**Kick-off: 92 mm fan assembly for the small tower server**

The new tower server needs a system fan at its rear wall. Service staff must be able to change it by hand, with the server shut down and opened. We plan 100,000 a year. The factory cost should stay under 9 euros.

**Duty**
- Carry 300 W out of the case at an air temperature rise of 15 °C, blowing outward.
- Run continuously for five years in warm, dry indoor air.
- Survive a 30 g shock on any axis, because servers ship with the fan fitted.
- Make no hard contact between the running fan and the chassis.

**Room inside the wall, cable apart**
- 135 mm along the locking slide, movement included; 105 mm across it; 48 mm deep.
- Mass: 180 g at most.

**Fixed interfaces**
- Fan frame: standard 92 mm pattern, 92 mm square, with four 4.4 mm holes on an 82.5 mm square.
- Chassis wall: 1 mm steel with the chassis maker's own cut-outs. Four D-shaped holes are 9 mm wide. In the locking direction, each has a straight edge 4.7 mm past its centre, then a slot 3.4 mm wide and 3 mm long. The first pair is 62 mm apart; the second, 72.3 mm further on, is 80.6 mm apart. The unit locks by sliding 6 mm.
- Two windows, 5.4 mm along the slide and 4 mm across, are 31.6 mm apart and centred 6 mm outside the first pair.
- The wall's air grille is centred on the midline, 47.8 mm past the first pair. It guards the outlet.
- Main board: 2 x 3 keyed header, 2.0 mm pitch, 12 V, 25 kHz speed signal, two tachometer pulses a turn, presence pin to ground. Current: 1.6 A at most, also when jammed.

**Handling and safety**
- No tools. One finger releases the unit with 15 N or less.
- On the inlet side, no opening over the blades may be wider than 8 mm. A 10 N push there must not reach the rotor.
- Plastic parts over 1 g, cable apart: flame class V-0.

# The design

**What the brief comes down to**

The air needed is 300 / (1.2 × 1005 × 15) = 0.0166 m³/s, or 17 l/s against the server's own resistance. At a design mass of 162 g, the shock is 0.162 × 30 × 9.81 = 48 N in any direction. Below, z runs from the fan's outlet face toward its inlet.

**1. Spend the depth on blades**

Bracket, gap, guard and rivet heads take 10.4 mm of the 48. A 38 mm frame would need 48.4 mm and does not fit. A 25 mm frame fits, but would cut the blade height from 20 to 13 mm and leave less blade to hold pressure. I choose 32 mm, so the unit stands 42.4 mm off the wall.

**2. Seven blades that a plain mould can release**

The impeller is 85.6 mm across, around a 39.4 mm hub. At mid-radius a blade sweeps 39.5° over 20 mm, so it advances 182 mm a turn. At 4,000 rpm that is 12 m/s. Through the 4,900 mm² annulus, air without slip would reach 60 l/s. I estimate 38 l/s in free air, to be tested.

Seen along the axis, the blades do not overlap, so two mould halves part between them without slides. The throat starts 1.4 mm outside the tips and drafts out to 1.6 mm, where the inlet flare begins.

**3. Motor base at the outlet**

Struts ahead of the blades would feed them wakes and add a tone. I put the base at the outlet, 3.7 mm behind the trailing edges. Three struts and one grooved beam for the leads run off-centre, so a blade crosses each gradually. Seven blades over four arms never line up at two arms together.

Frame and impeller are PBT-GF30 V0. Cast aluminium is denser and would work against both the mass and the cost limits.

**4. One winding, one bridge**

A three-phase motor starts from any position, but needs three half-bridges and more connections. The cost target decides for a single-phase motor: four coils in series, a four-pole ring magnet and one Hall sensor.

Such a motor can stick at dead centre. Each pole face is therefore eccentric, and its gap to the magnet narrows from 1.0 to 0.4 mm, which parks the rotor off dead centre.

The 360 turns of 0.28 mm wire average about 38 mm each, which gives 3.8 ohms. A jammed motor would draw 12 / 3.8 = 3.2 A, so the driver must limit the current. The design limit is 17 W, or 1.42 A. Held there, the still coils would take 1.42² × 3.8 = 7.7 W without cooling air and could burn. The driver must therefore also cut the current when the Hall sensor sees no turning for 0.5 s, and retry after 5 s, which would leave an average of 7.7 × 0.5 / 5.5 = 0.7 W. This circuit isn't in the model yet.

**5. Two ball bearings without end play**

A sleeve bearing is cheaper, but five years of continuous running decides for two shielded 3 x 8 x 4 ball bearings. They sit in one brass tube, so both seats share an axis.

A spring between bushing and upper inner ring is compressed from 6 to 4 mm. At 1.5 N/mm it preloads both bearings with 3 N. The rotor weighs about 50 g, so a shock above roughly 6 g moves it toward the outlet. The spring closes after 1.1 mm, while the shaft end has 1.3 mm to the label.

**6. Rubber between fan and bracket**

Screws through the frame would carry vibration into the wall. Four silicone mounts carry the fan instead, and their collars hold frame and bracket 1.5 mm apart. Their heads sit 2 mm below the bracket's wall face. Each takes 48 / 4 = 12 N in a shock along the axis, about 1 MPa in its 4 mm neck; a sideways one also tilts the fan.

**7. A latch with no extra pieces**

A steel spring latch would last well but adds a piece and an assembly step. For cost, I mould the latch into the PC-ABS bracket. Glass-filled PBT is too brittle for arms that bend.

Four studs enter the D holes and slide 6 mm, until their solid backs meet the straight edges. The heads' undersides rise at 22° and draw the bracket to the wall. Two catches, 1.4 mm high, then drop into the windows. In the shock their square faces see 48 / (2 × 3.5 × 1) = 7 MPa.

A finger pushes the dished pad toward the fan to free them. A fin behind the pad meets the fan's barrel after 5 mm and ends the travel.

**8. A wire guard over the inlet**

A moulded grille would need thicker bars and block more air. Five rings of 1.2 mm wire on two V-shaped legs of 2 mm wire leave at most 6.3 mm between rings over the blades. At the centre, the legs and a sixth ring would leave up to 12 mm open, so a small fingertip could touch the smooth hub. A steel disc, 20 mm across and 1 mm thick, sits there instead. It hides only the hub, and the gap to the first ring is (28.8 - 20) / 2 = 4.4 mm. If one leg took the whole 10 N, each arm would bend 5 × 52³ / (3 × 205,000 × 0.785) = 1.5 mm. The nearest rotating part, the hub's boss, is 2.2 mm away.

**How the pieces are made at 100,000 a year**

- Frame: injection moulded round the bearing tube; two slides form the waist.
- Impeller: injection moulded round the bushing.
- Bracket: two-plate mould; steel reaches through windows under the stud heads, so no slides.
- Mounts: liquid silicone, moulded with the parting along the axis.
- Insulators: moulded PA6 V0, at least 0.6 mm thick.
- Laminations: 0.5 mm electrical steel from a progressive die that also interlocks the stack.
- Cup: 0.8 mm DC01 steel, drawn in one stroke, pierced and plated.
- Tube and bushing: brass, turned. Shaft: 420 stainless, hardened and ground to one diameter.
- Spring: coiled 304 stainless wire.
- Guard: low-carbon steel wire, counted as S355, bent, resistance welded together with a disc blanked from 1 mm DC01 steel, then painted.
- Board: FR4, etched and surface mounted. Label and solder cover: die-cut PET film.

**Bought**

Bearings, ring magnet, retaining clip, winding wire, terminal pins, snap rivets, leads, plug, contacts, sleeves, tag and the board's electronics, which are not modelled.

**Order of assembly**

1. Stake and glue the cup to the moulded impeller and bushing. Press in the shaft, glue in the magnet, balance with putty, and add the spring.
2. Put both insulators and the pins on the stack, wind the coils and solder on the board.
3. Glue this stator to the frame's tube, with the board's notch over the frame's rib. Solder the leads and lay them in the grooved beam.
4. Fit the bearings, then the rotor, then the clip from the outlet side.
5. Stick on solder cover and label. Fit sleeves, tag, contacts and plug.
6. Snap the mounts into the bracket and pull their tails through the frame.
7. Rivet on the guard.

**Check against the brief**

| Target | Verdict |
|---|---|
| 300 W at 15 °C | To be tested; 350 W estimated |
| Five years | To be tested; the bearings' grease life must first be worked out for 5 × 8,760 = 43,800 hours in warm air |
| 30 g shock | To be tested; 7 MPa on the catches and 1 MPa in the mounts, before any amplification by the rubber. The barbs' hold and the 2.1 mm necks at the latch's root are still to be calculated |
| No hard contact | Met at rest and in normal running: 1.5 mm to the bracket, 4.5 mm from frame to latch fin |
| 135 x 105 x 48 mm | Met: 119 with the slide, 94, 42.4 |
| 180 g | To be tested by weighing; 162 g by design |
| 92 mm pattern | Met: 92 square, 4.4 holes on 82.5 |
| Wall cut-outs | Met: 7.8 mm heads, on backs rounded to 8.5 mm at the root, in 9 mm holes; 3 mm necks in 3.4 mm slots, 5 x 3.5 mm catches in the windows; studs 62 and 80.6 mm apart, 72.3 mm between pairs, catches 31.6 mm apart; fan centred on the grille, 41.8 + 6 = 47.8 mm past the first pair |
| Header and signals | Plug met: 2 x 3, 2.0 pitch, keyed; signals to be tested |
| 1.6 A | To be tested with the driver; designed for 1.42 A |
| No tools, 15 N | No tools: met. Force to be tested; about 8 N estimated |
| 8 mm openings | Met: 6.3 mm over the blades |
| 10 N on the guard | To be tested: the disc closes the centre, and 1.5 of 2.2 mm is used, before any tilt at the rivets |
| V-0 over 1 g | V-0 grades are chosen for the moulded parts; their ratings at the thinnest walls, the board's FR4 and the bonded magnet's binder are to be confirmed |
| 9 euros | Not costed; suppliers' prices must be added up before tooling is ordered. The single-phase motor and moulded latch serve it |

**Trade-offs I accept**

- The bracket's arms are the latch's only spring, so a broken arm means a new bracket.
- The latch's stop is the rubber-hung fan, so it gives a little.
- The bearings are shielded and the label keeps dust out, but nothing is watertight.

design.py (build123d, millimetres) builds the pieces and their assembly, and ends with product, the parts list, where each made piece names the folder of its shop programs.

FILE: design.py
"""92 mm server fan on a latching bracket. Pieces lie along z, which points from the outlet to the inlet."""

import math

from build123d import *


DRAFT = 1
ON_FLOOR = (Align.CENTER, Align.CENTER, Align.MIN)
CORNER = (Align.MIN, Align.MIN)

# Frame: standard fan 92, outlet face at z = 0
SIDE, DEPTH, CORNER_R = 92, 32, 4.5
PITCH, HOLE = 82.5, 4.4
FLANGE = 3.6  # at the holes
THROAT_R, BARREL_R, FLARE_R, LAND = 44.2, 45.7, 48.5, 1.1
OUTLET_FLARE, INLET_FLARE = 7.5, 6
BASE_R, BASE_T, BASE_RIM, STRUT_H = 18.8, 2, 1.5, 3.8
STRUT_W, STRUT_ANGLE, STRUT_DRAFT = 3.5, 43.5, 0.7
CHANNEL_AT, CHANNEL_W, CHANNEL_H, CHANNEL_WALL = 15.8, 5, 2.6, 1.1
CHANNEL_ANGLE = STRUT_ANGLE + 90
TAB_AT, TAB_L, TAB_W, TAB_T = 30.5, 6.4, 2.7, 1.2
GRIP_AT, GRIP_W = 45.5, 2.1  # two ribs pinch the leads, two by two, where they leave the frame
WINDOW_X, WINDOW_W = -12.5, 9.6  # the leads are soldered through this window
BOSS_D, BOSS_H = 14, 7
INDEX_R, INDEX_W, INDEX_PLAY = 7.6, 2, 0.2  # a rib on the boss stands in a notch of the board and turns its pads to the window
LABEL_D, FILM = 29, 0.1
COVER_R, COVER_FROM, COVER_ARC = (10, 17.2), 112, 118

# Impeller
BLADES, BLADE_R, ROTOR_ANGLE = 7, 42.8, 33.5
HUB_R, HUB_WALL, HUB_Z, HUB_TOP, LEADING_Z = 19.7, 1.2, 7.5, 29, 27.5
BLADE_EDGES = [(17, -1, 35.5), (31, -2, 37.5), (44, 0.5, 41.5)]  # radius, angles of trailing and leading edge
AEROFOIL = [(0, 0, 1.2), (0.25, 0.19, 2), (0.5, 0.42, 2.6), (0.75, 0.69, 2.9), (1, 1, 1.4)]  # share of height and of sweep, width
PARTING_ANGLE, PARTING_LEAN = 47, 3  # the mould parts here, between two blades
HUB_RIBS, HUB_RIB_D = 14, 1.8  # the cup is glued on these ribs and under the hub's top; balancing putty goes between them
PUTTY_R, PUTTY_POCKET = 16.5, (2.4, 6, 2)  # a ring of pockets for the second balancing plane

# Motor
SHAFT_D, SHAFT_Z, SHAFT_FIT, SHAFT_PRESS = 3, 1.3, 0.005, 0.025
BEARING_D, BEARING_W, BEARING_Z = 8, 4, (2.5, 16.5)  # 693ZZ
SEAT_D = BEARING_D + 0.01  # H7: the standing outer rings slip in, and the preload keeps them on their shoulders
CLIP_T, GROOVE_D, GROOVE_W = 0.4, 2.8, 0.5  # DIN 471
TUBE_D, TUBE_FOOT_D, TUBE_BORE, TUBE_L = 10, 11, 7, BEARING_Z[1] + BEARING_W
KEY_Z, KEY_W = 3, 1.5  # groove that keys the tube into the frame
CUP_D, CUP_T, CUP_R, CUP_TOP, CUP_SHOULDER = 36, 0.8, 2, 27, 4.7  # the magnet seats in the 45 degree shoulder
BUSH_D, BUSH_FLANGE_D, BUSH_Z, BUSH_TOP = 9, 12, 24.5, 29.8  # the hub is caught between the flange and the cup
BUSH_BORE = SHAFT_D - SHAFT_FIT - SHAFT_PRESS
COLLAR_D, SPIGOT_D, STAKE_D, STAKE_H = 6, 4.8, 7, 0.5
MAGNET_ID, MAGNET_H, GLUE_GAP = 31, 15.5, 0.04
SHEETS, SHEET_T, STACK_Z = 16, 0.5, 11.5
STATOR_R, TIP_R, TIP_SKEW, YOKE_R, TOOTH_W, SLOT_W = 14.8, 13.2, 0.5, 6.8, 4, 2.4
DIMPLE_D, DIMPLE_H, DIMPLE_PRESS = 1.2, 0.25, 0.02  # half-shears that interlock the sheets
NOTCH_R, NOTCH_ANGLE = 0.6, 28  # a notch behind each pole's thick horn takes a rib of the liners, so the stack fits one side up only
LINER, LINER_PLAY, CHEEK_H = 0.7, 0.02, 3
FOOT_D, FOOT_Y = 1.6, 3.2  # four feet that the board is soldered against
COIL_X, COIL_L, COIL_BUILD = 7.6, 3.6, 2.7
PIN_R, PIN_D, PIN_PRESS, PIN_Z, POST_D = 13.1, 1, 0.04, 2.8, 2.6
BOARD_R, BOARD_T, BOARD_HOLE, BOARD_Z = 18.7, 1, 14.5, STRUT_H + 0.2  # it hangs on the stator, clear of the base
PAD_X, PAD_PITCH, PAD_HOLE, PIN_HOLE = -15, 2.2, 0.8, 1.2
SPRING_D, SPRING_WIRE, SPRING_FREE, SPRING_L = 4.2, 0.45, 6, BUSH_Z - TUBE_L  # 3 N; in a knock it closes after 1.1, before the rotor meets label or board
STACK_H = SHEETS * SHEET_T
PADS = [(PAD_X, (k - 1.5) * PAD_PITCH) for k in range(4)]  # speed input, tachometer, ground, 12 V
PINS = [(0, PIN_R), (PIN_R, 0), (0, -PIN_R)]  # start and end of the winding, and an anchor for the board

# Guard
GUARD_STEEL = "structural steel S355"
RING_WIRE, RING_D = 1.2, [30, 45, 59.5, 74.5, 89]
DISC_D, DISC_T = 20, 1  # keeps fingertips off the hub; level with the rings, it beds 0.05 into the legs
LEG_WIRE, EYE_ARC, KNEE_R, WELD_SINK = 2, 280, 4, 0.25
RIVET_D, RIVET_H, RIVET_BARB, RIVET_NOSE, RIVET_SLOT, RIVET_FLATS = 8, 1.4, 0.45, 2.2, 1.8, 3
EYE_R = (HOLE + LEG_WIRE) / 2
LEG_L = PITCH / math.sqrt(2) - EYE_R - KNEE_R

# Bracket: the face that lies on the chassis wall at z = 0
WIDTH, HEIGHT, PLATE, RIM_H, RIM_W, OPENING_R = 96.6, 94, 3, 5.5, 1.6, 44
POCKET_W, POCKET_H, NECK_D, NECK_SLOT, MOUTH_W, EDGE_R = 10.4, 4, 4, 3.2, 6.4, 1.4
STUDS = [(x, s * y) for x, y in ((-41.8, 31), (30.5, 40.3)) for s in (1, -1)]
STUD_D, STUD_FOOT_D, STUD_H, STUD_BACK = 7.8, 8.5, 3.2, 1.3
# The maker's own cut-outs, in a wall 1 thick: at each stud a D 9 wide, round toward the latch, with its straight edge 4.7 past its centre and
# a slot 3.4 x 3 beyond that. The bracket slides 6 along +x, until the studs' solid backs meet that edge and the catches drop into windows 5.4 x 4
WALL_GAP, STUD_NECK, LEAD_IN = 1.2, 3, 22  # the heads' undersides ramp at this angle, and draw the bracket onto the wall against the catches
ROOT_X, ROOT_Y, RELIEF_W, LATCH_TAPER, ARM_W, RING_W = -41.3, 22, 2.5, 13.5, 7, 2
ARM_T, RAMP_L = 1.8, 2.4  # the necks are as thick as the plate and run out into thinner arms; both bend
KNEE_X, WEB_X, PAD_TIP_X, PAD_Z, PAD_T, RIB_Z, RIB_T = -56.6, -59.2, -64.7, 16.5, 1.8, 3.5, 1.3
DISH_R, DISH, LATCH_WINDOW_X = 42, 2.7, -50.4
CATCH_X, CATCH_L, CATCH_FLAT, CATCH_Y, CATCH_W, CATCH_H = -56.3, 5, 1.2, 15.8, 3.5, 1.4
STOP_X, STOP_Z, STOP_T = LATCH_WINDOW_X - 0.1, 25, 2  # a fin that meets the fan's barrel before the arms are overstrained
HINGE_X, LATCH_LIFT = -46.4, 11.8  # 8 N on the pad, toward the fan, free the catches; the arms bend along their length, not at one line

# Mount
HEAD_D, HEAD_H = 8.6, 2
SPACER_D, SPACER_H, BARB_D, BARB_L, TAIL_D, TAIL_L = 8, 1.5, 6, 3, 3, 17
NECK_SQUEEZE, SHANK_SQUEEZE = 0.2, 0.4  # neck and shank are so much shorter than what they grip
FAN_Y = RIM_H + SPACER_H

# Harness
LEAD_D, LEAD_Z = 1.2, 1.9
PLUG_PITCH, PLUG_W, PLUG_H, PLUG_L, PLUG_KEY = 2, 6.3, 4.4, 8.5, (2.2, 1.5, 3)  # 2 x 3 header, 2.0 pitch, centre key
CONTACT_W, CONTACT_L, CONTACT_Z = 1.3, 6, 0.8
SLEEVE_D, SLEEVE_L, TAG_AT, TAG_W, SPLICE_D, SPLICE_L = 3.7, 29, 17.5, 7.5, 2.4, 8.5


def polar(r, angle):
    return r * math.cos(math.radians(angle)), r * math.sin(math.radians(angle))


def turned(*profile):
    """A solid of revolution about z through (radius, z) corners."""
    with BuildPart() as solid:
        with BuildSketch(Plane.XZ):
            Polygon(*profile, align=None)
        revolve(axis=Axis.Z)
    return solid.part


def tubular(outside, inside, length):
    with BuildPart() as tube:
        with BuildSketch():
            Circle(outside / 2)
            Circle(inside / 2, mode=Mode.SUBTRACT)
        extrude(amount=length)
    return tube.part


def waist():
    """The room round the barrel; the flanges thin toward the four sides, from a low ridge on each diagonal."""
    low = FLANGE - 1
    with BuildPart() as flanges:
        for side in (3 * SIDE, SIDE / 2):
            with BuildSketch(Plane.XY.offset(FLANGE - math.tan(math.radians(DRAFT)) * (side - PITCH) / 2)):
                Rectangle(side, side)
        loft()
        mirror(about=Plane.XY.offset(DEPTH / 2))
    with BuildPart() as room:
        add(turned((SIDE, low), (FLARE_R, low), (BARREL_R, OUTLET_FLARE), (BARREL_R, DEPTH - INLET_FLARE - 1), (FLARE_R, DEPTH - low), (SIDE, DEPTH - low)))
        add(flanges.part, mode=Mode.SUBTRACT)
    return room.part


def throat():
    """The bore that the blades run in, down to the top of the struts."""
    return turned((0, STRUT_H), (THROAT_R - 0.05, STRUT_H), (THROAT_R, OUTLET_FLARE), (THROAT_R + 0.2, DEPTH - INLET_FLARE), (0, DEPTH - INLET_FLARE))


def spider():
    """Motor base with its three struts and the beam for the leads."""
    inner, outer = (CHANNEL_AT + side * (CHANNEL_W / 2 + CHANNEL_WALL) for side in (-1, 1))
    with BuildPart() as part:
        with BuildSketch() as plan:
            Circle(BASE_R)
            with PolarLocations(0, 3, STRUT_ANGLE + 180, 270), Locations((0, BASE_R - STRUT_W - 0.1)):
                Rectangle(FLARE_R, STRUT_W, align=CORNER)
            crotches = [min(plan.vertices(), key=lambda v: v.distance_to(polar(BASE_R, STRUT_ANGLE + 90 * k + 54))) for k in (2, 3, 4)]
            fillet(crotches, 0.9)
            with Locations(Rot(0, 0, CHANNEL_ANGLE)):
                Polygon((-3, inner), (FLARE_R, inner), (FLARE_R, outer), (10, outer), (-3, BASE_R - 0.4), align=None)
            with Locations((-BASE_R - 3.5, 0)):
                Rectangle(8, WINDOW_W / 2 + CHANNEL_WALL, align=CORNER)
        extrude(amount=OUTLET_FLARE, taper=STRUT_DRAFT)
        fillet(part.faces().sort_by(Axis.Z)[-1].edges(), 0.5)
        mirror(about=Plane.XY.offset(OUTLET_FLARE / 2), mode=Mode.REPLACE)
        add(throat(), mode=Mode.SUBTRACT)
    return part.part


def channel():
    """Groove for the leads, open to the outlet face, with the ribs that grip them and the window at the board."""
    with BuildPart() as part:
        with Locations(Rot(0, 0, CHANNEL_ANGLE)):
            with Locations((9, CHANNEL_AT, 0)):
                Box(SIDE / 2, CHANNEL_W, CHANNEL_H, align=(Align.MIN, Align.CENTER, Align.MIN))
            with Locations((GRIP_AT, CHANNEL_AT, 0)), GridLocations(0, CHANNEL_W, 1, 2):
                Cylinder((CHANNEL_W - GRIP_W) / 2, CHANNEL_H, align=ON_FLOOR, mode=Mode.SUBTRACT)
        with BuildSketch():
            Polygon((-BASE_R + 2, -WINDOW_W / 2), (-BASE_R + 2, WINDOW_W / 2), (-BASE_R - 5, WINDOW_W / 2), align=None)
        extrude(amount=CHANNEL_H, dir=(0, 0, 1))
        with BuildSketch():
            with Locations((WINDOW_X, 0)):
                RectangleRounded(BASE_R + WINDOW_X + 0.3, WINDOW_W, 0.8, align=(Align.MAX, Align.CENTER))
        extrude(amount=STRUT_H, taper=DRAFT)
    return part.part


def tab_plan():
    with BuildSketch() as plan:
        with Locations(Rot(0, 0, CHANNEL_ANGLE)), Locations((TAB_AT, CHANNEL_AT - CHANNEL_W / 2)):
            Ellipse(TAB_L / 2, TAB_W)
            Rectangle(2 * TAB_L, 2 * TAB_W, align=(Align.CENTER, Align.MAX), mode=Mode.SUBTRACT)
    return plan.sketch


def dish():
    """Hollow of the motor base, under the board."""
    return turned((BOSS_D / 2, BASE_T), (BASE_R - BASE_RIM, BASE_T), (BASE_R - BASE_RIM + 0.1, STRUT_H), (BOSS_D / 2, STRUT_H))


def cover_plan(gap=0):
    with BuildSketch() as plan:
        Circle(COVER_R[1] + gap)
        Circle(COVER_R[0] - gap, mode=Mode.SUBTRACT)
        Polygon((0, 0), *(polar(2 * BASE_R, COVER_FROM - 4 * gap + k * (COVER_ARC + 8 * gap) / 2) for k in range(3)), align=None, mode=Mode.INTERSECT)
        fillet(plan.vertices(), 0.6)
    return plan.sketch


def index_plan(play=0):
    with BuildSketch() as plan:
        SlotCenterPoint((BOSS_D / 2, 0), (INDEX_R, 0), INDEX_W + play)
    return plan.sketch


def make_frame():
    with BuildPart() as air:
        add(turned((0, 0), (FLARE_R, 0), (THROAT_R, OUTLET_FLARE), (THROAT_R + 0.2, DEPTH - INLET_FLARE), (FLARE_R, DEPTH), (0, DEPTH)))
        for z, size in ((0, SIDE - 2 * LAND), (DEPTH / 2, 2 * THROAT_R + 0.5), (DEPTH, SIDE - 2 * LAND)):
            with BuildSketch(Plane.XY.offset(z)):
                Rectangle(size, size)
        loft(ruled=True, mode=Mode.INTERSECT)  # the flares open into the corners only
        add(spider(), mode=Mode.SUBTRACT)
    with BuildPart() as frame:
        with BuildSketch():
            RectangleRounded(SIDE, SIDE, CORNER_R)
            with GridLocations(PITCH, PITCH, 2, 2):
                Circle(HOLE / 2, mode=Mode.SUBTRACT)
        extrude(amount=DEPTH)
        add([waist(), air.part, dish(), channel()], mode=Mode.SUBTRACT)
        extrude(tab_plan(), STRUT_H, mode=Mode.SUBTRACT)  # the steel under the tab comes through here
        extrude(tab_plan(), TAB_T)
        extrude(cover_plan(0.1), FILM, mode=Mode.SUBTRACT)
        add(turned((0, BASE_T), (BOSS_D / 2, BASE_T), (BOSS_D / 2, STRUT_H), (BOSS_D / 2 - 0.1, BOSS_H), (0, BOSS_H)))
        with BuildSketch(Plane.XY.offset(BASE_T)):
            add(index_plan())
        extrude(amount=BOSS_H - BASE_T, taper=DRAFT / 2)
        add(tube_blank(), mode=Mode.SUBTRACT)
    return frame.part


def blade_arc(share, shift=0):
    """Three points from root to tip, at a share of the blade's sweep and shifted along the rim."""
    return [polar(r, start + share * (end - start) + math.degrees(shift / math.sqrt(r * BLADE_R))) for r, start, end in BLADE_EDGES]


def under_blade():
    """The room between a blade's mid-face and the parting, which opens toward the outlet."""
    with BuildPart() as part:
        for height, share, _ in AEROFOIL:
            (root, middle, tip), parting = blade_arc(share), PARTING_ANGLE - height * PARTING_LEAN
            with BuildSketch(Plane.XY.offset(HUB_Z + height * (LEADING_Z - HUB_Z))):
                with BuildLine():
                    ThreePointArc(root, middle, tip)
                    Polyline(tip, polar(1.2 * BLADE_R, parting), polar(BLADE_EDGES[0][0], parting), root)
                make_face()
        loft()
    return part.part


def hub_room():
    """Room for the cup, with a step under the balancing pockets and the ribs on its wall."""
    step, flat = HUB_TOP - PUTTY_POCKET[2] - HUB_WALL, CUP_D / 2 - CUP_SHOULDER + 0.4
    with BuildPart() as room:
        add(turned((0, HUB_Z), (HUB_R - HUB_WALL, HUB_Z), (CUP_D / 2 + 0.3, step), (flat + CUP_TOP - step, step), (flat, CUP_TOP), (0, CUP_TOP)))
        root, lean = HUB_RIB_D / 2, math.tan(math.radians(DRAFT / 2)) * (step - HUB_Z)
        with Locations((0, 0, HUB_Z)), PolarLocations(CUP_D / 2 + root, HUB_RIBS):
            Cone(root - lean, root, step - HUB_Z, align=ON_FLOOR, mode=Mode.SUBTRACT)
    return room.part


def make_impeller():
    lean = math.tan(math.radians(DRAFT)) * (HUB_TOP - HUB_Z)
    with BuildPart() as blade:
        for height, share, width in AEROFOIL:
            back, face = blade_arc(share, -width / 2), blade_arc(share, width / 2)
            with BuildSketch(Plane.XY.offset(HUB_Z + height * (LEADING_Z - HUB_Z))):
                with BuildLine():
                    ThreePointArc(*back)
                    Line(back[2], face[2])
                    ThreePointArc(*face[::-1])
                    Line(face[0], back[0])
                make_face()
        loft()
        Cylinder(BLADE_R, DEPTH, align=ON_FLOOR, mode=Mode.INTERSECT)
    with BuildPart() as pad:  # under each blade the hub is drafted toward the outlet
        add(turned((0, HUB_Z), (HUB_R + 0.1, HUB_Z), (HUB_R + 0.1 + lean, HUB_TOP), (0, HUB_TOP)))
        add(under_blade(), mode=Mode.INTERSECT)
    with BuildPart() as impeller:
        add(turned((0, HUB_Z), (HUB_R, HUB_Z), (HUB_R - lean, HUB_TOP), (0, HUB_TOP)))
        fillet(impeller.faces().sort_by(Axis.Z)[-1].edges(), 1.2)
        for feature in (pad.part, blade.part):
            with PolarLocations(0, BLADES):
                add(feature)
        add(turned((0, HUB_TOP), (BUSH_FLANGE_D / 2 + 2, HUB_TOP), (BUSH_FLANGE_D / 2 + 1.2, BUSH_TOP), (0, BUSH_TOP)))
        with BuildSketch(Plane.XY.offset(HUB_TOP)), PolarLocations(PUTTY_R, HUB_RIBS):
            RectangleRounded(*PUTTY_POCKET[:2], 1)
        extrude(amount=-PUTTY_POCKET[2], taper=DRAFT, mode=Mode.SUBTRACT)
        add([hub_room(), bushing_blank(0)], mode=Mode.SUBTRACT)
    return impeller.part


def tube_blank():
    """Outside of the bearing tube."""
    foot, top = TUBE_FOOT_D / 2, TUBE_D / 2
    return turned((0, 0), (foot, 0), (foot, KEY_Z), (top, KEY_Z), (top, KEY_Z + KEY_W), (foot, KEY_Z + KEY_W), (foot, STACK_Z), (top, STACK_Z), (top, TUBE_L), (0, TUBE_L))


def make_tube():
    with BuildPart() as tube:
        add(tube_blank())
        Cylinder(TUBE_BORE / 2, TUBE_L, align=ON_FLOOR, mode=Mode.SUBTRACT)
        Cylinder(SEAT_D / 2, BEARING_Z[0] + BEARING_W, align=ON_FLOOR, mode=Mode.SUBTRACT)
        with Locations((0, 0, BEARING_Z[1])):
            Cylinder(SEAT_D / 2, BEARING_W, align=ON_FLOOR, mode=Mode.SUBTRACT)
    return tube.part


def bushing(bore, *collar):
    return turned((bore / 2, BUSH_Z), (SPIGOT_D / 2, BUSH_Z), *collar, (COLLAR_D / 2, CUP_TOP), (BUSH_D / 2, CUP_TOP), (BUSH_D / 2, HUB_TOP),
                  (BUSH_FLANGE_D / 2, HUB_TOP), (BUSH_FLANGE_D / 2, BUSH_TOP), (bore / 2, BUSH_TOP))


def bushing_blank(bore=BUSH_BORE):
    """The bushing before its collar is staked over the cup."""
    z = CUP_TOP - CUP_T - 2 * STAKE_H
    return bushing(bore, (SPIGOT_D / 2, z), (COLLAR_D / 2, z))


def make_bushing():
    z = CUP_TOP - CUP_T
    return bushing(BUSH_BORE, (SPIGOT_D / 2, z - STAKE_H), (STAKE_D / 2, z - STAKE_H), (STAKE_D / 2, z), (COLLAR_D / 2, z))


def make_shaft():
    """One diameter; it is pressed in until its end is flush with the bushing's flange."""
    journal, groove, z = (SHAFT_D - SHAFT_FIT) / 2, GROOVE_D / 2, BEARING_Z[0] - CLIP_T
    with BuildPart() as shaft:
        add(turned((0, SHAFT_Z), (journal, SHAFT_Z), (journal, z), (groove, z), (groove, z + GROOVE_W), (journal, z + GROOVE_W), (journal, BUSH_TOP), (0, BUSH_TOP)))
        rims = shaft.edges().filter_by(GeomType.CIRCLE).sort_by(Axis.Z)
        chamfer([rims[0], rims[-1]], 0.3)
    return shaft.part


def cup_form(inset=0, rim=HUB_Z):
    """Outside of the rotor cup, or with an inset its inside."""
    with BuildPart() as form:
        with Locations((0, 0, rim)):
            Cylinder(CUP_D / 2 - inset, CUP_TOP - inset - rim, align=ON_FLOOR)
        chamfer(form.faces().sort_by(Axis.Z)[-1].edges(), CUP_SHOULDER - inset * (2 - math.sqrt(2)))
        fillet(form.edges().filter_by(GeomType.CIRCLE).sort_by(Axis.Z)[1:], CUP_R + CUP_T - inset)
    return form.part


def make_cup():
    with BuildPart() as cup:
        add(cup_form())
        add(cup_form(CUP_T), mode=Mode.SUBTRACT)
        Cylinder(COLLAR_D / 2, DEPTH, align=ON_FLOOR, mode=Mode.SUBTRACT)
    return cup.part


def make_magnet():
    with BuildPart() as magnet:
        add(cup_form(CUP_T + GLUE_GAP / 2))
        with Locations((0, 0, HUB_Z)):
            add(tubular(CUP_D, MAGNET_ID, MAGNET_H), mode=Mode.INTERSECT)
    return magnet.part

def slots(liner=0):
    """The four winding slots of the stator, less a liner."""
    with BuildSketch() as plan:
        Circle(TIP_R - liner)
        Circle(YOKE_R + liner, mode=Mode.SUBTRACT)
        with PolarLocations(0, 2, 0, 180):
            Rectangle(3 * STATOR_R, TOOTH_W + 2 * liner, mode=Mode.SUBTRACT)
        fillet(plan.vertices(), 1 - liner)
        with PolarLocations(STATOR_R - 1, 4, 45):
            Rectangle(6, SLOT_W)
        if liner < NOTCH_R:
            with PolarLocations(TIP_R, 4, NOTCH_ANGLE):
                Circle(NOTCH_R - liner)
    return plan.sketch

def make_lamination():
    with BuildSketch() as pole:  # the gap narrows from 1 to 0.4 along the tip, so the rotor parks 7 degrees past dead centre
        with Locations((0, TIP_SKEW)):
            Circle(STATOR_R)
        Rectangle(STATOR_R + 1, STATOR_R + 1, -45, CORNER, Mode.INTERSECT)
    with BuildPart() as lamination:
        with BuildSketch() as plan:
            with PolarLocations(0, 4):
                add(pole.sketch)
            add(slots(), mode=Mode.SUBTRACT)
            fillet([v for v in plan.vertices() if math.hypot(v.X, v.Y) > TIP_R - 0.1 and min(abs(v.X), abs(v.Y)) > TOOTH_W], 0.3)
            Circle((TUBE_D + GLUE_GAP) / 2, mode=Mode.SUBTRACT)
        extrude(amount=SHEET_T)
        for z, d, mode in ((0, DIMPLE_D - DIMPLE_PRESS, Mode.SUBTRACT), (SHEET_T, DIMPLE_D, Mode.ADD)):
            with Locations((0, 0, z)), PolarLocations(PIN_R, 4):
                Cylinder(d / 2, DIMPLE_H, align=ON_FLOOR, mode=mode)
    return lamination.part


def insulator(hole):
    """Lies under the stack's face at z = 0; its liners reach up the slots to meet those from the other side."""
    reach = STACK_H / 2 - 0.05
    with BuildPart() as part:
        with BuildSketch():
            Circle(STATOR_R - 0.1)
            Circle(TUBE_FOOT_D / 2 + 0.2, mode=Mode.SUBTRACT)
        extrude(amount=-LINER)
        extrude(slots(LINER_PLAY), reach, taper=DRAFT / 2)
        with BuildSketch(Plane.XY.offset(-LINER)):
            Circle(YOKE_R + LINER - 0.1)
            Circle(YOKE_R - 0.2, mode=Mode.SUBTRACT)
            with PolarLocations(PIN_R, 4):
                SlotOverall(TOOTH_W + 4, 0.9, rotation=90)  # cheeks keep the coils on the teeth
                Circle(POST_D / 2)
        extrude(amount=-CHEEK_H)
        extrude(slots(LINER), -LINER - CHEEK_H, mode=Mode.SUBTRACT)
        extrude(slots(LINER), reach, taper=-DRAFT / 2, mode=Mode.SUBTRACT)
        with BuildSketch(), PolarLocations(PIN_R, 4):
            Circle(hole / 2)
        extrude(amount=-LINER - CHEEK_H, mode=Mode.SUBTRACT)
    return part.part


def make_insulator():
    """Lies on the stack; its holes clear the top sheet's dimples."""
    return mirror(insulator(DIMPLE_D + 0.2), Plane.XY)


def make_terminal_insulator():
    """Holds the pins and stands on the board."""
    with BuildPart() as part:
        add(insulator(PIN_D - PIN_PRESS))
        with BuildSketch(Plane.XY.offset(-LINER)), PolarLocations(0, 4), Locations((PIN_R, FOOT_Y)):
            Circle(FOOT_D / 2)
        extrude(amount=BOARD_Z + BOARD_T + LINER - STACK_Z, taper=DRAFT / 2)
    return part.part


def make_coil():
    width, height = TOOTH_W + 2 * LINER, STACK_H + 2 * LINER
    with BuildPart() as coil:
        with BuildSketch(Plane.YZ.offset(COIL_X)):
            RectangleRounded(width + 2 * COIL_BUILD, height + 2 * COIL_BUILD, COIL_BUILD)
            Rectangle(width, height, mode=Mode.SUBTRACT)
        extrude(amount=COIL_L)
    return coil.part


def make_pin():
    return turned((0, PIN_Z), (PIN_D / 2, PIN_Z), (PIN_D / 2, STACK_Z - LINER), (0, STACK_Z - LINER))


def make_board():
    with BuildPart() as board:
        with BuildSketch():
            Circle(BOARD_R)
            Circle(BOARD_HOLE / 2, mode=Mode.SUBTRACT)
            add(index_plan(INDEX_PLAY), mode=Mode.SUBTRACT)
            for places, hole in ((PADS, PAD_HOLE), (PINS, PIN_HOLE)):
                with Locations(*places):
                    Circle(hole / 2, mode=Mode.SUBTRACT)
        extrude(amount=BOARD_T)
    return board.part


def make_circlip():
    with BuildPart() as clip:
        with BuildSketch():
            with Locations((0, 0.15)):
                Circle(GROOVE_D / 2 + 0.65)
            with Locations((0, -0.8)):
                Rectangle(4.2, 3.3, align=(Align.CENTER, Align.MAX))
            Circle(GROOVE_D / 2 + 1.9, mode=Mode.INTERSECT)
            Circle(GROOVE_D / 2, mode=Mode.SUBTRACT)
            Rectangle(0.8, 5, align=(Align.CENTER, Align.MAX), mode=Mode.SUBTRACT)
            with Locations((-1.25, -1.9), (1.25, -1.9)):
                Circle(0.5, mode=Mode.SUBTRACT)
        extrude(amount=CLIP_T)
    return clip.part


def make_inner_ring():
    with BuildPart() as ring:
        add(tubular(SHAFT_D + 1.6, SHAFT_D, BEARING_W))
        with Locations((0, 0, BEARING_W / 2)):
            Torus((BEARING_D + SHAFT_D) / 4, 0.8, mode=Mode.SUBTRACT)
    return ring.part


def make_outer_ring():
    with BuildPart() as ring:
        add(tubular(BEARING_D, TUBE_BORE - 0.1, BEARING_W))
        with Locations((0, 0, 0.3)):
            add(tubular(TUBE_BORE, SHAFT_D + 1.8, BEARING_W - 0.6))  # shields
        with Locations((0, 0, BEARING_W / 2)):
            Torus((BEARING_D + SHAFT_D) / 4, 0.79)  # the row of balls
    return ring.part


def make_ring(diameter):
    with BuildPart() as ring:
        Torus(diameter / 2, RING_WIRE / 2)
    return ring.part


def make_disc():
    with BuildPart() as disc:
        Cylinder(DISC_D / 2, DISC_T, align=ON_FLOOR)
    return disc.part


def leg_path():
    """A V of wire with an eye at each end."""
    eye = Vector(PITCH / 2, PITCH / 2)
    top = eye + Vector(polar(EYE_R, -45))
    knee = top - Vector(polar(LEG_L, 45))
    with BuildLine() as path:
        CenterArc(eye, EYE_R, -45, EYE_ARC)
        Line(knee, top)
        mirror(about=Plane.XZ)
        RadiusArc((knee.X, -knee.Y), knee, KNEE_R)
    return path.wire()


def make_leg():
    path = leg_path()
    with BuildPart() as leg:
        with BuildSketch(Plane(path @ 0, z_dir=path % 0)):
            Circle(LEG_WIRE / 2)
        sweep(path=path)
    return leg.part


def make_rivet():
    """Its springy legs have flats, so that they close to the hole's size; their barbs bear on its edge and draw the guard tight."""
    grip, r = -LEG_WIRE - FLANGE, HOLE / 2 - 0.05
    with BuildPart() as rivet:
        add(turned((0, RIVET_H), (RIVET_D / 2 - 1, RIVET_H), (RIVET_D / 2, 0.6), (RIVET_D / 2, 0), (r, 0), (r, grip + 0.1), (r + RIVET_BARB, grip - 0.1), (1.8, grip - RIVET_NOSE), (0, grip - RIVET_NOSE)))
        with BuildSketch(Plane.XY.offset(-0.4)):
            Rectangle(RIVET_SLOT, RIVET_D)
            with GridLocations(0, RIVET_FLATS + RIVET_D, 1, 2):
                Rectangle(RIVET_D, RIVET_D)
        extrude(amount=grip - RIVET_NOSE, mode=Mode.SUBTRACT)
    return rivet.part


def latch_plan(inset=0, tip=PAD_TIP_X):
    """The latch's converging outline."""
    half = [(x, ROOT_Y - inset + (x - ROOT_X) * math.tan(math.radians(LATCH_TAPER))) for x in (ROOT_X, tip)]
    with BuildSketch() as plan:
        Polygon(*half, *((x, -y) for x, y in half[::-1]), align=None)
    return plan.sketch


def latch():
    """Arms, web, dished finger pad with its two ribs, and the stop fin."""
    back = PAD_Z + PAD_T
    with BuildPart() as fin:
        with BuildSketch(Plane.XZ):
            Polygon((KNEE_X + 1, 1), (STOP_X, 1), (STOP_X, STOP_Z), (STOP_X - 2, STOP_Z), (WEB_X + 1, back), align=None)
        extrude(amount=STOP_T, both=True)
        with BuildSketch(), Locations((STOP_X, 0)):
            Rectangle(PAD_Z, STOP_T, align=(Align.MAX, Align.CENTER))
        extrude(amount=STOP_Z, taper=DRAFT / 2, mode=Mode.INTERSECT)
    with BuildPart() as part:
        with BuildSketch(Plane.XZ):
            Polygon((KNEE_X, RIB_Z - 1), (WEB_X + 1, PAD_Z + 1), (PAD_TIP_X, PAD_Z + 1), (PAD_TIP_X, PAD_Z), align=None)
        extrude(amount=ROOT_Y, both=True)
        extrude(latch_plan(RIB_T, PAD_TIP_X - 2), back, taper=DRAFT, mode=Mode.SUBTRACT)
        with BuildSketch(Plane.XZ) as side:
            Polygon((ROOT_X, 0), (ROOT_X, ARM_T), (KNEE_X + 1.7, ARM_T), (WEB_X + 1.7, back), (PAD_TIP_X, back), (PAD_TIP_X, PAD_Z), (WEB_X, PAD_Z), (KNEE_X, 0), align=None)
            fillet(side.vertices().sort_by_distance((KNEE_X, 0))[0], 2.2)
            fillet(side.vertices().sort_by_distance((KNEE_X + 1.7, ARM_T))[0], 0.8)
        extrude(amount=ROOT_Y, both=True)
        with BuildSketch() as plan:
            add(latch_plan(0, PAD_TIP_X - 0.4))
            fillet(plan.vertices().group_by(Axis.X)[0], EDGE_R)
        extrude(amount=back, taper=DRAFT, mode=Mode.INTERSECT)
        with Locations((PAD_TIP_X + DISH - DISH_R, 0, PAD_Z)):
            Cylinder(DISH_R, PAD_T, align=ON_FLOOR, mode=Mode.SUBTRACT)
        add(fin.part)
    return part.part


def pockets(wall=0):
    """The four seats of the mounts, open to the top and bottom edges."""
    with BuildSketch() as plan:
        with GridLocations(PITCH, PITCH + POCKET_W, 2, 2):
            SlotCenterToCenter(POCKET_W, POCKET_W + 2 * wall, rotation=90)
    return plan.sketch


def mouth():
    """Each mount's neck snaps through a V into its seat."""
    edge, neck = (HEIGHT - PITCH) / 2, NECK_SLOT / 2
    half = [(neck, 0), (neck, edge - 2), (MOUTH_W / 2, edge), (POCKET_W / 2, edge), (POCKET_W / 2, edge + 1)]
    with BuildSketch() as plan:
        Polygon(*half, *((-x, y) for x, y in half[::-1]), align=None)
        fillet([v for v in plan.vertices() if v.Y > 0 and abs(v.X) < POCKET_W / 2 - 1], EDGE_R)
        Circle(NECK_D / 2)
    return plan.sketch


def stud_windows():
    """Steel comes through these to form the underside of each stud's head."""
    with BuildSketch() as plan:
        with Locations(*STUDS):
            Circle(STUD_FOOT_D / 2 + 0.05)
            with Locations((-STUD_BACK, 0)):
                Rectangle(STUD_D, 2 * STUD_D, align=(Align.MAX, Align.CENTER), mode=Mode.SUBTRACT)
                SlotCenterToCenter(2 * STUD_BACK, STUD_NECK, mode=Mode.SUBTRACT)
    return plan.sketch


def lead_in():
    """The wedge that is missing under the front of a stud's head."""
    run = (STUD_FOOT_D - STUD_NECK) / 2
    with BuildPart() as wedge:
        with BuildSketch(Plane.XZ), Locations((STUD_NECK / 2, -WALL_GAP)):
            Polygon((0, 0), (run, -run * math.tan(math.radians(LEAD_IN))), (run, 0), align=None)
        extrude(amount=STUD_D, both=True)
        Cylinder(STUD_FOOT_D / 2, 2 * STUD_H, mode=Mode.INTERSECT)
    return wedge.part


def make_bracket():
    relief_y = ROOT_Y + RELIEF_W
    with BuildPart() as stud:
        add(turned((0, 0), (STUD_FOOT_D / 2, 0), (STUD_D / 2 + 0.04, -WALL_GAP), (STUD_D / 2, -STUD_H), (0, -STUD_H)))
        fillet(stud.faces().sort_by(Axis.Z)[0].edges(), 0.7)
        add(lead_in(), mode=Mode.SUBTRACT)
    with BuildPart() as bracket:
        with BuildSketch():
            Rectangle(WIDTH, HEIGHT)
        extrude(amount=RIM_H, taper=DRAFT)
        with BuildSketch(Plane.XY.offset(PLATE)):  # cored from behind
            Rectangle(WIDTH - 2 * RIM_W, HEIGHT - 2 * RIM_W)
            add(pockets(RIM_W), mode=Mode.SUBTRACT)
            with Locations((-WIDTH / 2, 0)):
                Rectangle(2 * (WIDTH / 2 + ROOT_X), 2 * (relief_y + RIM_W), mode=Mode.SUBTRACT)
        extrude(amount=RIM_H, mode=Mode.SUBTRACT)
        with BuildSketch(Plane.XZ):  # ramp from the necks down to the arms
            Polygon((-WIDTH, ARM_T), (ROOT_X - RAMP_L, ARM_T), (ROOT_X, PLATE), (ROOT_X, RIM_H), (-WIDTH, RIM_H), align=None)
        extrude(amount=relief_y, both=True, mode=Mode.SUBTRACT)
        with BuildSketch():  # bay for the latch, ending in two relief slots
            with Locations((ROOT_X, 0)):
                Rectangle(WIDTH / 4, 2 * relief_y, align=(Align.MAX, Align.CENTER))
                with GridLocations(0, 2 * relief_y - RELIEF_W, 1, 2):
                    Circle(RELIEF_W / 2)
            add(latch_plan(), mode=Mode.SUBTRACT)
        extrude(amount=RIM_H, taper=-DRAFT, mode=Mode.SUBTRACT)
        add(latch())
        with BuildSketch() as window:
            add(latch_plan(ARM_W, LATCH_WINDOW_X))
            Circle(OPENING_R + RING_W, mode=Mode.SUBTRACT)
            fillet(window.vertices(), 0.8)
            Circle(OPENING_R)
        extrude(amount=RIM_H, mode=Mode.SUBTRACT)
        extrude(pockets(), POCKET_H, taper=DRAFT, mode=Mode.SUBTRACT)
        with BuildSketch(Plane.XY.offset(POCKET_H)):
            with Locations((-PITCH / 2, PITCH / 2), (PITCH / 2, PITCH / 2)):
                add(mouth())
            mirror(about=Plane.XZ)
        extrude(amount=RIM_H, dir=(0, 0, 1), mode=Mode.SUBTRACT)
        with Locations(*STUDS):
            add(stud.part)
        with BuildSketch(Plane.XY.offset(-WALL_GAP)):
            add(stud_windows())
        extrude(amount=RIM_H + WALL_GAP, taper=-DRAFT, mode=Mode.SUBTRACT)
        with BuildSketch(*(Plane.XZ.offset(y) for y in (-CATCH_Y, CATCH_Y))):
            with Locations((CATCH_X, 0)):
                Polygon((0, -CATCH_H), (CATCH_FLAT, -CATCH_H), (CATCH_L, 0), (CATCH_L, ARM_T), (0, ARM_T), align=None)
        extrude(amount=CATCH_W / 2, both=True)
    return bracket.part


def make_mount():
    """z as in the bracket."""
    neck, shank, head, barb = NECK_D / 2, HOLE / 2, POCKET_H + NECK_SQUEEZE, FAN_Y + FLANGE - SHANK_SQUEEZE
    tip = barb + BARB_L + TAIL_L
    with BuildPart() as mount:
        add(turned((0, POCKET_H - HEAD_H), (HEAD_D / 2, POCKET_H - HEAD_H), (HEAD_D / 2, head), (neck, head), (neck, RIM_H), (SPACER_D / 2, RIM_H), (SPACER_D / 2, FAN_Y),
                   (shank, FAN_Y), (shank, barb), (BARB_D / 2, barb), (BARB_D / 2, barb + 0.5), (TAIL_D / 2, barb + BARB_L), (TAIL_D / 2, tip), (0, tip)))
        fillet(mount.faces().sort_by(Axis.Z)[0].edges(), 0.5)
    return mount.part


def make_label():
    with BuildPart() as label:
        Cylinder(LABEL_D / 2, FILM, align=ON_FLOOR)
    return label.part


def make_cover():
    with BuildPart() as cover:
        extrude(cover_plan(), FILM)
    return cover.part


def make_plug():
    """Mating face at z = 0; the leads enter from +z."""
    with BuildPart() as plug:
        Box(PLUG_W, PLUG_H, PLUG_L, align=ON_FLOOR)
        with Locations((0, -PLUG_H / 2, 0)):
            Box(*PLUG_KEY, align=(Align.CENTER, Align.MAX, Align.MIN))
        fillet(plug.edges().filter_by(Axis.Z), 0.25)
        with GridLocations(PLUG_PITCH, PLUG_PITCH, 3, 2):
            Box(1, 1, CONTACT_Z, align=ON_FLOOR, mode=Mode.SUBTRACT)
            with Locations((0, 0, CONTACT_Z)):
                Box(CONTACT_W + 0.1, CONTACT_W + 0.1, PLUG_L, align=ON_FLOOR, mode=Mode.SUBTRACT)
        with Locations((0, 0, 3)), GridLocations(PLUG_PITCH, PLUG_H - 1, 3, 2):
            Box(0.9, 1, 1.6, align=ON_FLOOR, mode=Mode.SUBTRACT)  # windows for the contacts' lances
    return plug.part


def make_contact():
    with BuildPart() as contact:
        add(tubular(CONTACT_W, 0.7, CONTACT_L))
        with BuildSketch(Plane.YZ):
            Polygon((0.5, 2.3), (CONTACT_W / 2 + 0.4, 3.75), (0.5, 3.75), align=None)
        extrude(amount=0.3, both=True)
    return contact.part


def make_tag():
    """A flag label, wrapped round the sleeve and stuck to itself."""
    with BuildPart() as tag:
        with BuildSketch():
            with BuildLine():
                curl = JernArc((-SLEEVE_D / 2, 0), (-1, 0), 2.4, -85)
                JernArc(curl @ 1, curl % 1, 20, -13)
            trace(line_width=2 * FILM)
            Circle(SLEEVE_D / 2 + FILM)
            Circle(SLEEVE_D / 2, mode=Mode.SUBTRACT)
        extrude(amount=TAG_W)
    return tag.part


def along(start, toward):
    """A place whose z runs from one point toward another, and whose x is level."""
    way = Vector(toward) - Vector(start)
    return Plane(start, way.cross(Vector(0, 0, 1)), way).location


def cable(finish, *points, d=LEAD_D):
    points = [Vector(p) for p in points]
    spans = [(b - a).normalized() for a, b in zip(points, points[1:])]
    ways = [a + b for a, b in zip(spans[:1] + spans, spans + spans[-1:])]
    return {"d": d, "finish": finish, "through": [["frame", list(p), list(w.normalized())] for p, w in zip(points, ways)]}


def on(place, *point):
    return (place * Pos(*point)).position


if __name__ == "__main__":
    front = Location((0, 0, HEIGHT / 2), (-90, 0, 0))
    fan = front * Pos(0, 0, FAN_Y)
    rotor = fan * Rot(0, 0, ROTOR_ANGLE)
    guard = fan * Pos(0, 0, DEPTH + LEG_WIRE / 2)
    rings = guard * Pos(0, 0, (LEG_WIRE + RING_WIRE) / 2 - WELD_SINK)
    corners = GridLocations(PITCH, PITCH, 2, 2).locations
    sleeve = along((-70.9, -8, 18.3), (-73.8, -33, 3.3))
    splice = along((-67.6, -39, 4.2), (-59.6, -41, 6.8))
    plug = along((-50.6, -50, 10.8), (-54.2, -42.7, 8.4))
    cavity = {name: plug * Pos(x * PLUG_PITCH, y * PLUG_PITCH / 2, CONTACT_Z) * Rot(0, 0, 90 - 90 * y)
              for name, x, y in (("12 V", -1, -1), ("tacho", 0, -1), ("speed", 1, 1), ("ground", 0, 1), ("present", -1, 1))}
    lamination, coil, pin, leg = make_lamination(), make_coil(), make_pin(), make_leg()
    inner_ring, outer_ring, mount, rivet, contact = make_inner_ring(), make_outer_ring(), make_mount(), make_rivet(), make_contact()

    assembly = Compound(children=[
        fan * make_frame(),  # Frame-1
        front * make_bracket(),  # Bracket-1
        *[front * c * mount for c in corners],  # Mount
        fan * make_tube(),  # Bearing tube-1
        *[fan * Pos(0, 0, z) * outer_ring for z in BEARING_Z],  # Bearing outer ring
        *[fan * Pos(0, 0, z) * inner_ring for z in BEARING_Z],  # Bearing inner ring
        *[fan * Pos(0, 0, STACK_Z + k * SHEET_T) * lamination for k in range(SHEETS)],  # Lamination
        fan * Pos(0, 0, STACK_Z) * make_terminal_insulator(),  # Terminal insulator-1
        fan * Pos(0, 0, STACK_Z + STACK_H) * make_insulator(),  # Insulator-1
        *[fan * Pos(0, 0, STACK_Z + STACK_H / 2) * Rot(0, 0, 90 * k) * coil for k in range(4)],  # Coil
        *[fan * Pos(*p) * pin for p in PINS],  # Terminal pin
        fan * Pos(0, 0, BOARD_Z) * make_board(),  # Driver board-1
        rotor * make_impeller(),  # Impeller-1
        rotor * make_bushing(),  # Bushing-1
        rotor * make_cup(),  # Rotor cup-1
        rotor * make_magnet(),  # Ring magnet-1
        rotor * make_shaft(),  # Shaft-1
        rotor * Pos(0, 0, TUBE_L) * tubular(SPRING_D, SPRING_D - 2 * SPRING_WIRE, SPRING_L),  # Preload spring-1
        rotor * Pos(0, 0, BEARING_Z[0] - CLIP_T) * make_circlip(),  # Circlip-1
        fan * make_cover(),  # Solder cover-1
        fan * Pos(0, 0, -FILM) * make_label(),  # Label-1
        *[guard * Rot(0, 0, a) * leg for a in (0, 180)],  # Guard leg
        rings * make_ring(RING_D[0]),  # Guard ring A-1
        rings * make_ring(RING_D[1]),  # Guard ring B-1
        rings * make_ring(RING_D[2]),  # Guard ring C-1
        rings * make_ring(RING_D[3]),  # Guard ring D-1
        rings * make_ring(RING_D[4]),  # Guard ring E-1
        rings * Pos(0, 0, RING_WIRE / 2 - DISC_T) * make_disc(),  # Guard disc-1
        *[fan * c * Pos(0, 0, DEPTH + LEG_WIRE) * rivet for c in corners],  # Snap rivet
        sleeve * tubular(SLEEVE_D, SLEEVE_D - 0.7, SLEEVE_L),  # Sleeve-1
        sleeve * Pos(0, 0, TAG_AT) * Rot(0, 0, 180) * make_tag(),  # Tag-1
        splice * tubular(SPLICE_D, SPLICE_D - 0.6, SPLICE_L),  # Splice sleeve-1
        plug * make_plug(),  # Plug-1
        *[place * contact for place in cavity.values()],  # Contact
    ])

    def lead(finish, pad, lane, over, quarter, loose, tail):
        """From its pad along the channel, through the air and the sleeve, and on to its tail."""
        x, y = PADS[pad]
        beam = fan * Rot(0, 0, CHANNEL_ANGLE) * Pos(0, CHANNEL_AT + (lane - 1.5) * LEAD_D, LEAD_Z)
        shift, lift = (2 * LEAD_D, -LEAD_D) if lane < 2 else (-2 * LEAD_D, 0)  # the pairs cross where they leave
        return cable(finish, on(fan, x, y, BOARD_Z), on(fan, x - 0.4, y, LEAD_Z + 0.5), on(fan, x - 2, y, LEAD_Z), *over(beam), on(beam, 37, 0, 0), on(beam, 42, 0, lift), on(beam, 49, shift, lift), *loose,
                     *(on(sleeve, *polar(0.87, quarter), z) for z in (0, 1.5, SLEEVE_L - 1.5, SLEEVE_L)), *tail)

    def crimp(name):
        return [on(cavity[name], 0, 0, z) for z in (PLUG_L + 0.5, CONTACT_L)]

    def straight(beam):
        return [on(beam, 19, 0, 0)]

    leads = [
        lead("#1463d8 plastic", 0, 2, lambda beam: [on(beam, 17, 1.1, -0.9), on(beam, 25, 0.9, -1.1)], 135, [(-48.5, 9.6, 18.8), (-54.8, 9.3, 18.6), (-60.1, 4, 19), (-65.2, -2, 18.4)], [(-71.7, -35.5, 1), (-63.1, -36.5, 3.8), (-57, -37.5, 6)] + crimp("speed")),
        lead("#0b8a94 plastic", 1, 3, lambda beam: [on(beam, 17, -1.1, 0), on(beam, 26, -0.3, 0)], 225, [(-49, 8.6, 19.9), (-54.8, 7.8, 19.8), (-60.4, 4.8, 20.3), (-65.2, 0, 19.9)], [(-71.3, -34.2, 3), (-64.4, -35, 5.5), (-58.5, -37.5, 7.3)] + crimp("tacho")),
        lead("black plastic", 2, 1, straight, 315, [(-51.9, 7.4, 23), (-58.1, 5, 23.6), (-63, 1, 23), (-68.8, -3, 22)], [(-72.8, -36.8, 2.9), on(splice, 0, 0, 0), on(splice, 0, 0, SPLICE_L), (-56.5, -39.8, 7)] + crimp("ground")),
        lead("#e9b36c plastic", 3, 0, straight, 45, [(-50.5, 7.6, 21.5), (-56.1, 7, 22.1), (-63, 4, 22.2), (-67.8, 0, 21.2)], [(-72, -36.5, 1.9), (-67.7, -36.7, 3), (-61, -38.5, 7.6), (-57.8, -39.8, 8.2)] + crimp("12 V")),
        cable("black plastic", on(splice, 0, 0.3, 2), (-68.6, -41, 3.3), (-67.1, -43.5, 2.3), (-62, -43.8, 2.8), (-59.8, -42.6, 5.4), (-57.3, -41, 6.5), *crimp("present")),
    ]
    # The coils are one wire from pin to pin, wound left and right in turn
    end_turn = STACK_Z - LINER - COIL_BUILD
    links = [cable("copper", *(on(fan, *polar(r, a), z) for r, a, z in path), d=0.3) for path in (
        *([(PIN_R, a, end_turn - 1.5), (COIL_X + COIL_L - 0.5, a, end_turn)] for a in (0, 90)),
        *([(COIL_X + 1, a, end_turn), (COIL_X + 1, a + 45, end_turn - 0.3), (COIL_X + 1, a + 90, end_turn)] for a in (90, 180, 270)))]

    def copies(name, count):
        return [f"{name}-{k + 1}" for k in range(count)]

    def made(name, material, finish, **more):
        return {name: {"folder": name.lower().replace(" ", "_"), "material": material, "finish": finish, **more}}

    def bought(name, what, material, finish, grams, **more):
        return {name: {"bought": what, "material": material, "finish": finish, "grams": grams, **more}}

    def put(names, way, travel=40):
        return {"put": [names] if isinstance(names, str) else names, "from": list(way), "travel": travel}

    INLET, OUTLET, BEARING = (0, 1, 0), (0, -1, 0), "ball bearing 693ZZ 3 x 8 x 4"
    sheets, mounts, legs, contacts = copies("Lamination", SHEETS), copies("Mount", 4), copies("Guard leg", 2), copies("Contact", 5)
    hoops = [f"Guard ring {letter}" for letter in "ABCDE"]
    product = {
        "name": "92 mm server fan assembly, 12 V 17 W, 4000 rpm, 80 CFM",  # 17 W is the limit at the start; running takes about 8 W
        "yearly": 100000,
        "pieces": {
            **made("Frame", "PBT-GF30 V0", "black plastic"),
            **made("Bracket", "PC-ABS V0", "#4679ab plastic"),
            **made("Mount", "silicone", "#0a5cf0 rubber"),
            **made("Bearing tube", "brass C360", "brass"),
            **made("Lamination", "electrical steel M400-50A", "steel"),
            **made("Insulator", "PA6 V0", "white plastic"),
            **made("Terminal insulator", "PA6 V0", "white plastic"),
            **made("Driver board", "FR4", "green"),
            **made("Impeller", "PBT-GF30 V0", "black plastic"),
            **made("Bushing", "brass C260", "brass", set=True),
            **made("Rotor cup", "steel DC01", "zinc steel"),
            **made("Shaft", "stainless steel 420", "ground steel"),
            **made("Preload spring", "stainless steel 304", "steel"),
            **made("Solder cover", "PET", "black plastic"),
            **made("Label", "PET", "#d6d6d4 plastic"),
            **made("Guard leg", GUARD_STEEL, "black paint"),
            **{name: made(name, GUARD_STEEL, "black paint")[name] for name in hoops},
            **made("Guard disc", "steel DC01", "black paint"),
            **bought("Bearing outer ring", BEARING, "bearing steel", "ground steel", 0.6),
            **bought("Bearing inner ring", BEARING, "bearing steel", "ground steel", 0.2),
            **bought("Circlip", "shaft circlip DIN 471 3 x 0.4, groove 2.8 x 0.5", "spring steel", "blackened spring steel", 0.03, flexible=True),
            **bought("Ring magnet", "bonded ferrite ring magnet 34.36 x 31 x 15.5, one edge chamfered, 4 poles, 0.25 T", "bonded ferrite", "dark grey", 10),
            **bought("Coil", "enamelled copper wire 0.28, class 155, 90 turns", "copper", "copper", 1.9),
            **bought("Terminal pin", "knurled terminal pin 1 x 8, tinned", "brass", "tin", 0.05),
            **bought("Snap rivet", "nylon snap rivet for a 4.4 hole, grip 5.4 to 5.8", "PA6", "black plastic", 0.15, flexible=True),
            **bought("Sleeve", "heat-shrink sleeve 3.7 x 29", "polyolefin", "black rubber", 0.15),
            **bought("Splice sleeve", "heat-shrink sleeve 2.4 x 8.5", "polyolefin", "black rubber", 0.03),
            **bought("Tag", "self-adhesive cable flag label", "PET", "white plastic", 0.03),
            **bought("Plug", "crimp plug housing 2 x 3, 2.0 pitch, keyed", "PA6 V0", "#2a2a2c plastic", 0.2),
            **bought("Contact", "crimp socket contact, 2.0 pitch, 24 AWG, 2 A", "phosphor bronze", "tin", 0.04, flexible=True),
        },
        # The inner rings are a sliding fit on the shaft; the preload's friction turns them with it
        "bodies": {"frame": ["Frame-1"], "rotor": ["Impeller-1", "Bushing-1", "Rotor cup-1", "Ring magnet-1", "Shaft-1", "Preload spring-1", "Circlip-1", *copies("Bearing inner ring", 2)]},
        "joins": [
            ["Frame-1", "Bearing tube-1", "overmould"], ["Impeller-1", "Bushing-1", "overmould"],
            ["Bushing-1", "Rotor cup-1", "stake"], ["Impeller-1", "Rotor cup-1", "glue"], ["Ring magnet-1", "Rotor cup-1", "glue"],
            ["Shaft-1", "Bushing-1", "press"], ["Circlip-1", "Shaft-1", "snap"],
            *([a, b, "press"] for a, b in zip(sheets, sheets[1:])),  # the die presses each sheet's dimples into the next, and the stack leaves it whole
            *([sheet, "Bearing tube-1", "glue"] for sheet in sheets),
            *([c, i, "tie"] for c in copies("Coil", 4) for i in ("Terminal insulator-1", "Insulator-1")),
            *(join for p in copies("Terminal pin", 3) for join in ([p, "Terminal insulator-1", "press"], [p, "Driver board-1", "solder"])),
            ["Solder cover-1", "Frame-1", "glue"], ["Label-1", "Frame-1", "glue"], ["Tag-1", "Sleeve-1", "glue"],
            *([f"{hoop}-1", leg, "weld"] for hoop in hoops for leg in legs),  # cross-wire resistance welds; each ring's ends are butt welded too
            *(["Guard disc-1", leg, "weld"] for leg in legs),
            *([r, "Frame-1", "snap"] for r in copies("Snap rivet", 4)),
            *([m, other, "snap"] for m in mounts for other in ("Frame-1", "Bracket-1")),
            *([c, "Plug-1", "snap"] for c in contacts),
        ],
        "joints": [{"name": "spin", "type": "hinge", "on": "frame", "moves": "rotor", "at": list(fan.position), "axis": INLET}],
        "limbs": [{"name": "latch", "of": "Bracket-1", "box": [[PAD_TIP_X - 1, -ROOT_Y - RELIEF_W / 2, -CATCH_H - 1], [HINGE_X, ROOT_Y + RELIEF_W / 2, STOP_Z + 1]],
                   "at": on(front, HINGE_X, 0, ARM_T / 2), "axis": [0, 0, -1], "range": [0, LATCH_LIFT]}],
        "stops": [{"joint": "latch", "at": LATCH_LIFT, "between": ["latch", "Frame-1"]}],
        "springs": [{"copy": "Preload spring-1", "from": ["rotor", on(fan, 0, 0, TUBE_L)], "to": ["rotor", on(fan, 0, 0, BUSH_Z)]}],
        "cables": leads + links,
        # Impeller and frame are moulded round their inserts, the rotor is balanced with putty, the sleeves are shrunk and the tag is wrapped round
        "order": [
            {"group": "stack", "steps": [put(sheet, INLET) for sheet in sheets]},
            {"group": "stator", "steps": [
                {"put": ["@stack"]}, put("Terminal insulator-1", OUTLET), put("Insulator-1", INLET), put(copies("Terminal pin", 3), OUTLET),
                {"put": copies("Coil", 4), "in_place": "wound"}, put("Driver board-1", OUTLET)]},
            {"group": "rotor", "steps": [
                {"put": ["Bushing-1"]}, put("Impeller-1", INLET), put("Rotor cup-1", OUTLET), put("Shaft-1", OUTLET), put("Ring magnet-1", OUTLET), put("Preload spring-1", OUTLET)]},
            {"group": "guard", "steps": [{"put": legs}, put("Guard disc-1", INLET), *(put(f"{hoop}-1", INLET) for hoop in hoops)]},
            {"group": "holder", "steps": [{"put": ["Bracket-1"]}, put(mounts[::2], (0, 0, 1), 15), put(mounts[1::2], (0, 0, -1), 15)]},
            {"put": ["Bearing tube-1"]}, put("Frame-1", OUTLET), put("@stator", INLET),
            put(["Bearing outer ring-1", "Bearing inner ring-1"], OUTLET), put(["Bearing outer ring-2", "Bearing inner ring-2"], INLET),
            put("@rotor", INLET), put("Circlip-1", OUTLET), put("Solder cover-1", OUTLET), put("Label-1", OUTLET),
            put("Sleeve-1", sleeve.z_axis.direction), put("Splice sleeve-1", splice.z_axis.direction), put("Tag-1", sleeve.z_axis.direction),
            put("Plug-1", OUTLET), put(contacts, plug.z_axis.direction, 9),
            put("@holder", OUTLET), put("@guard", INLET), put(copies("Snap rivet", 4), INLET),
        ],
        "show": [{"move": {"latch": LATCH_LIFT}, "seconds": 0.8}, {"move": {"latch": 0}, "seconds": 0.6}, {"move": {"spin": 1800}, "seconds": 4.6, "steady": True}],
        "stands": False, "mounted": ["Bracket-1"], "part_of": "tower server",
        "spec": {
            "volts": 12, "watts": 17, "grams": 162, "amps": {"Contact-1": 1.43}, "mates": [["Frame-1", "fan 92"]],
            "swap": {"pull": INLET, "grip": "Bracket-1", "release": "latch", "tools": False},  # unplugged, it first slides 6 toward the latch, out of the wall's slots
            "air": {"in": INLET, "watts": 350, "rise": 15},
        },
    }
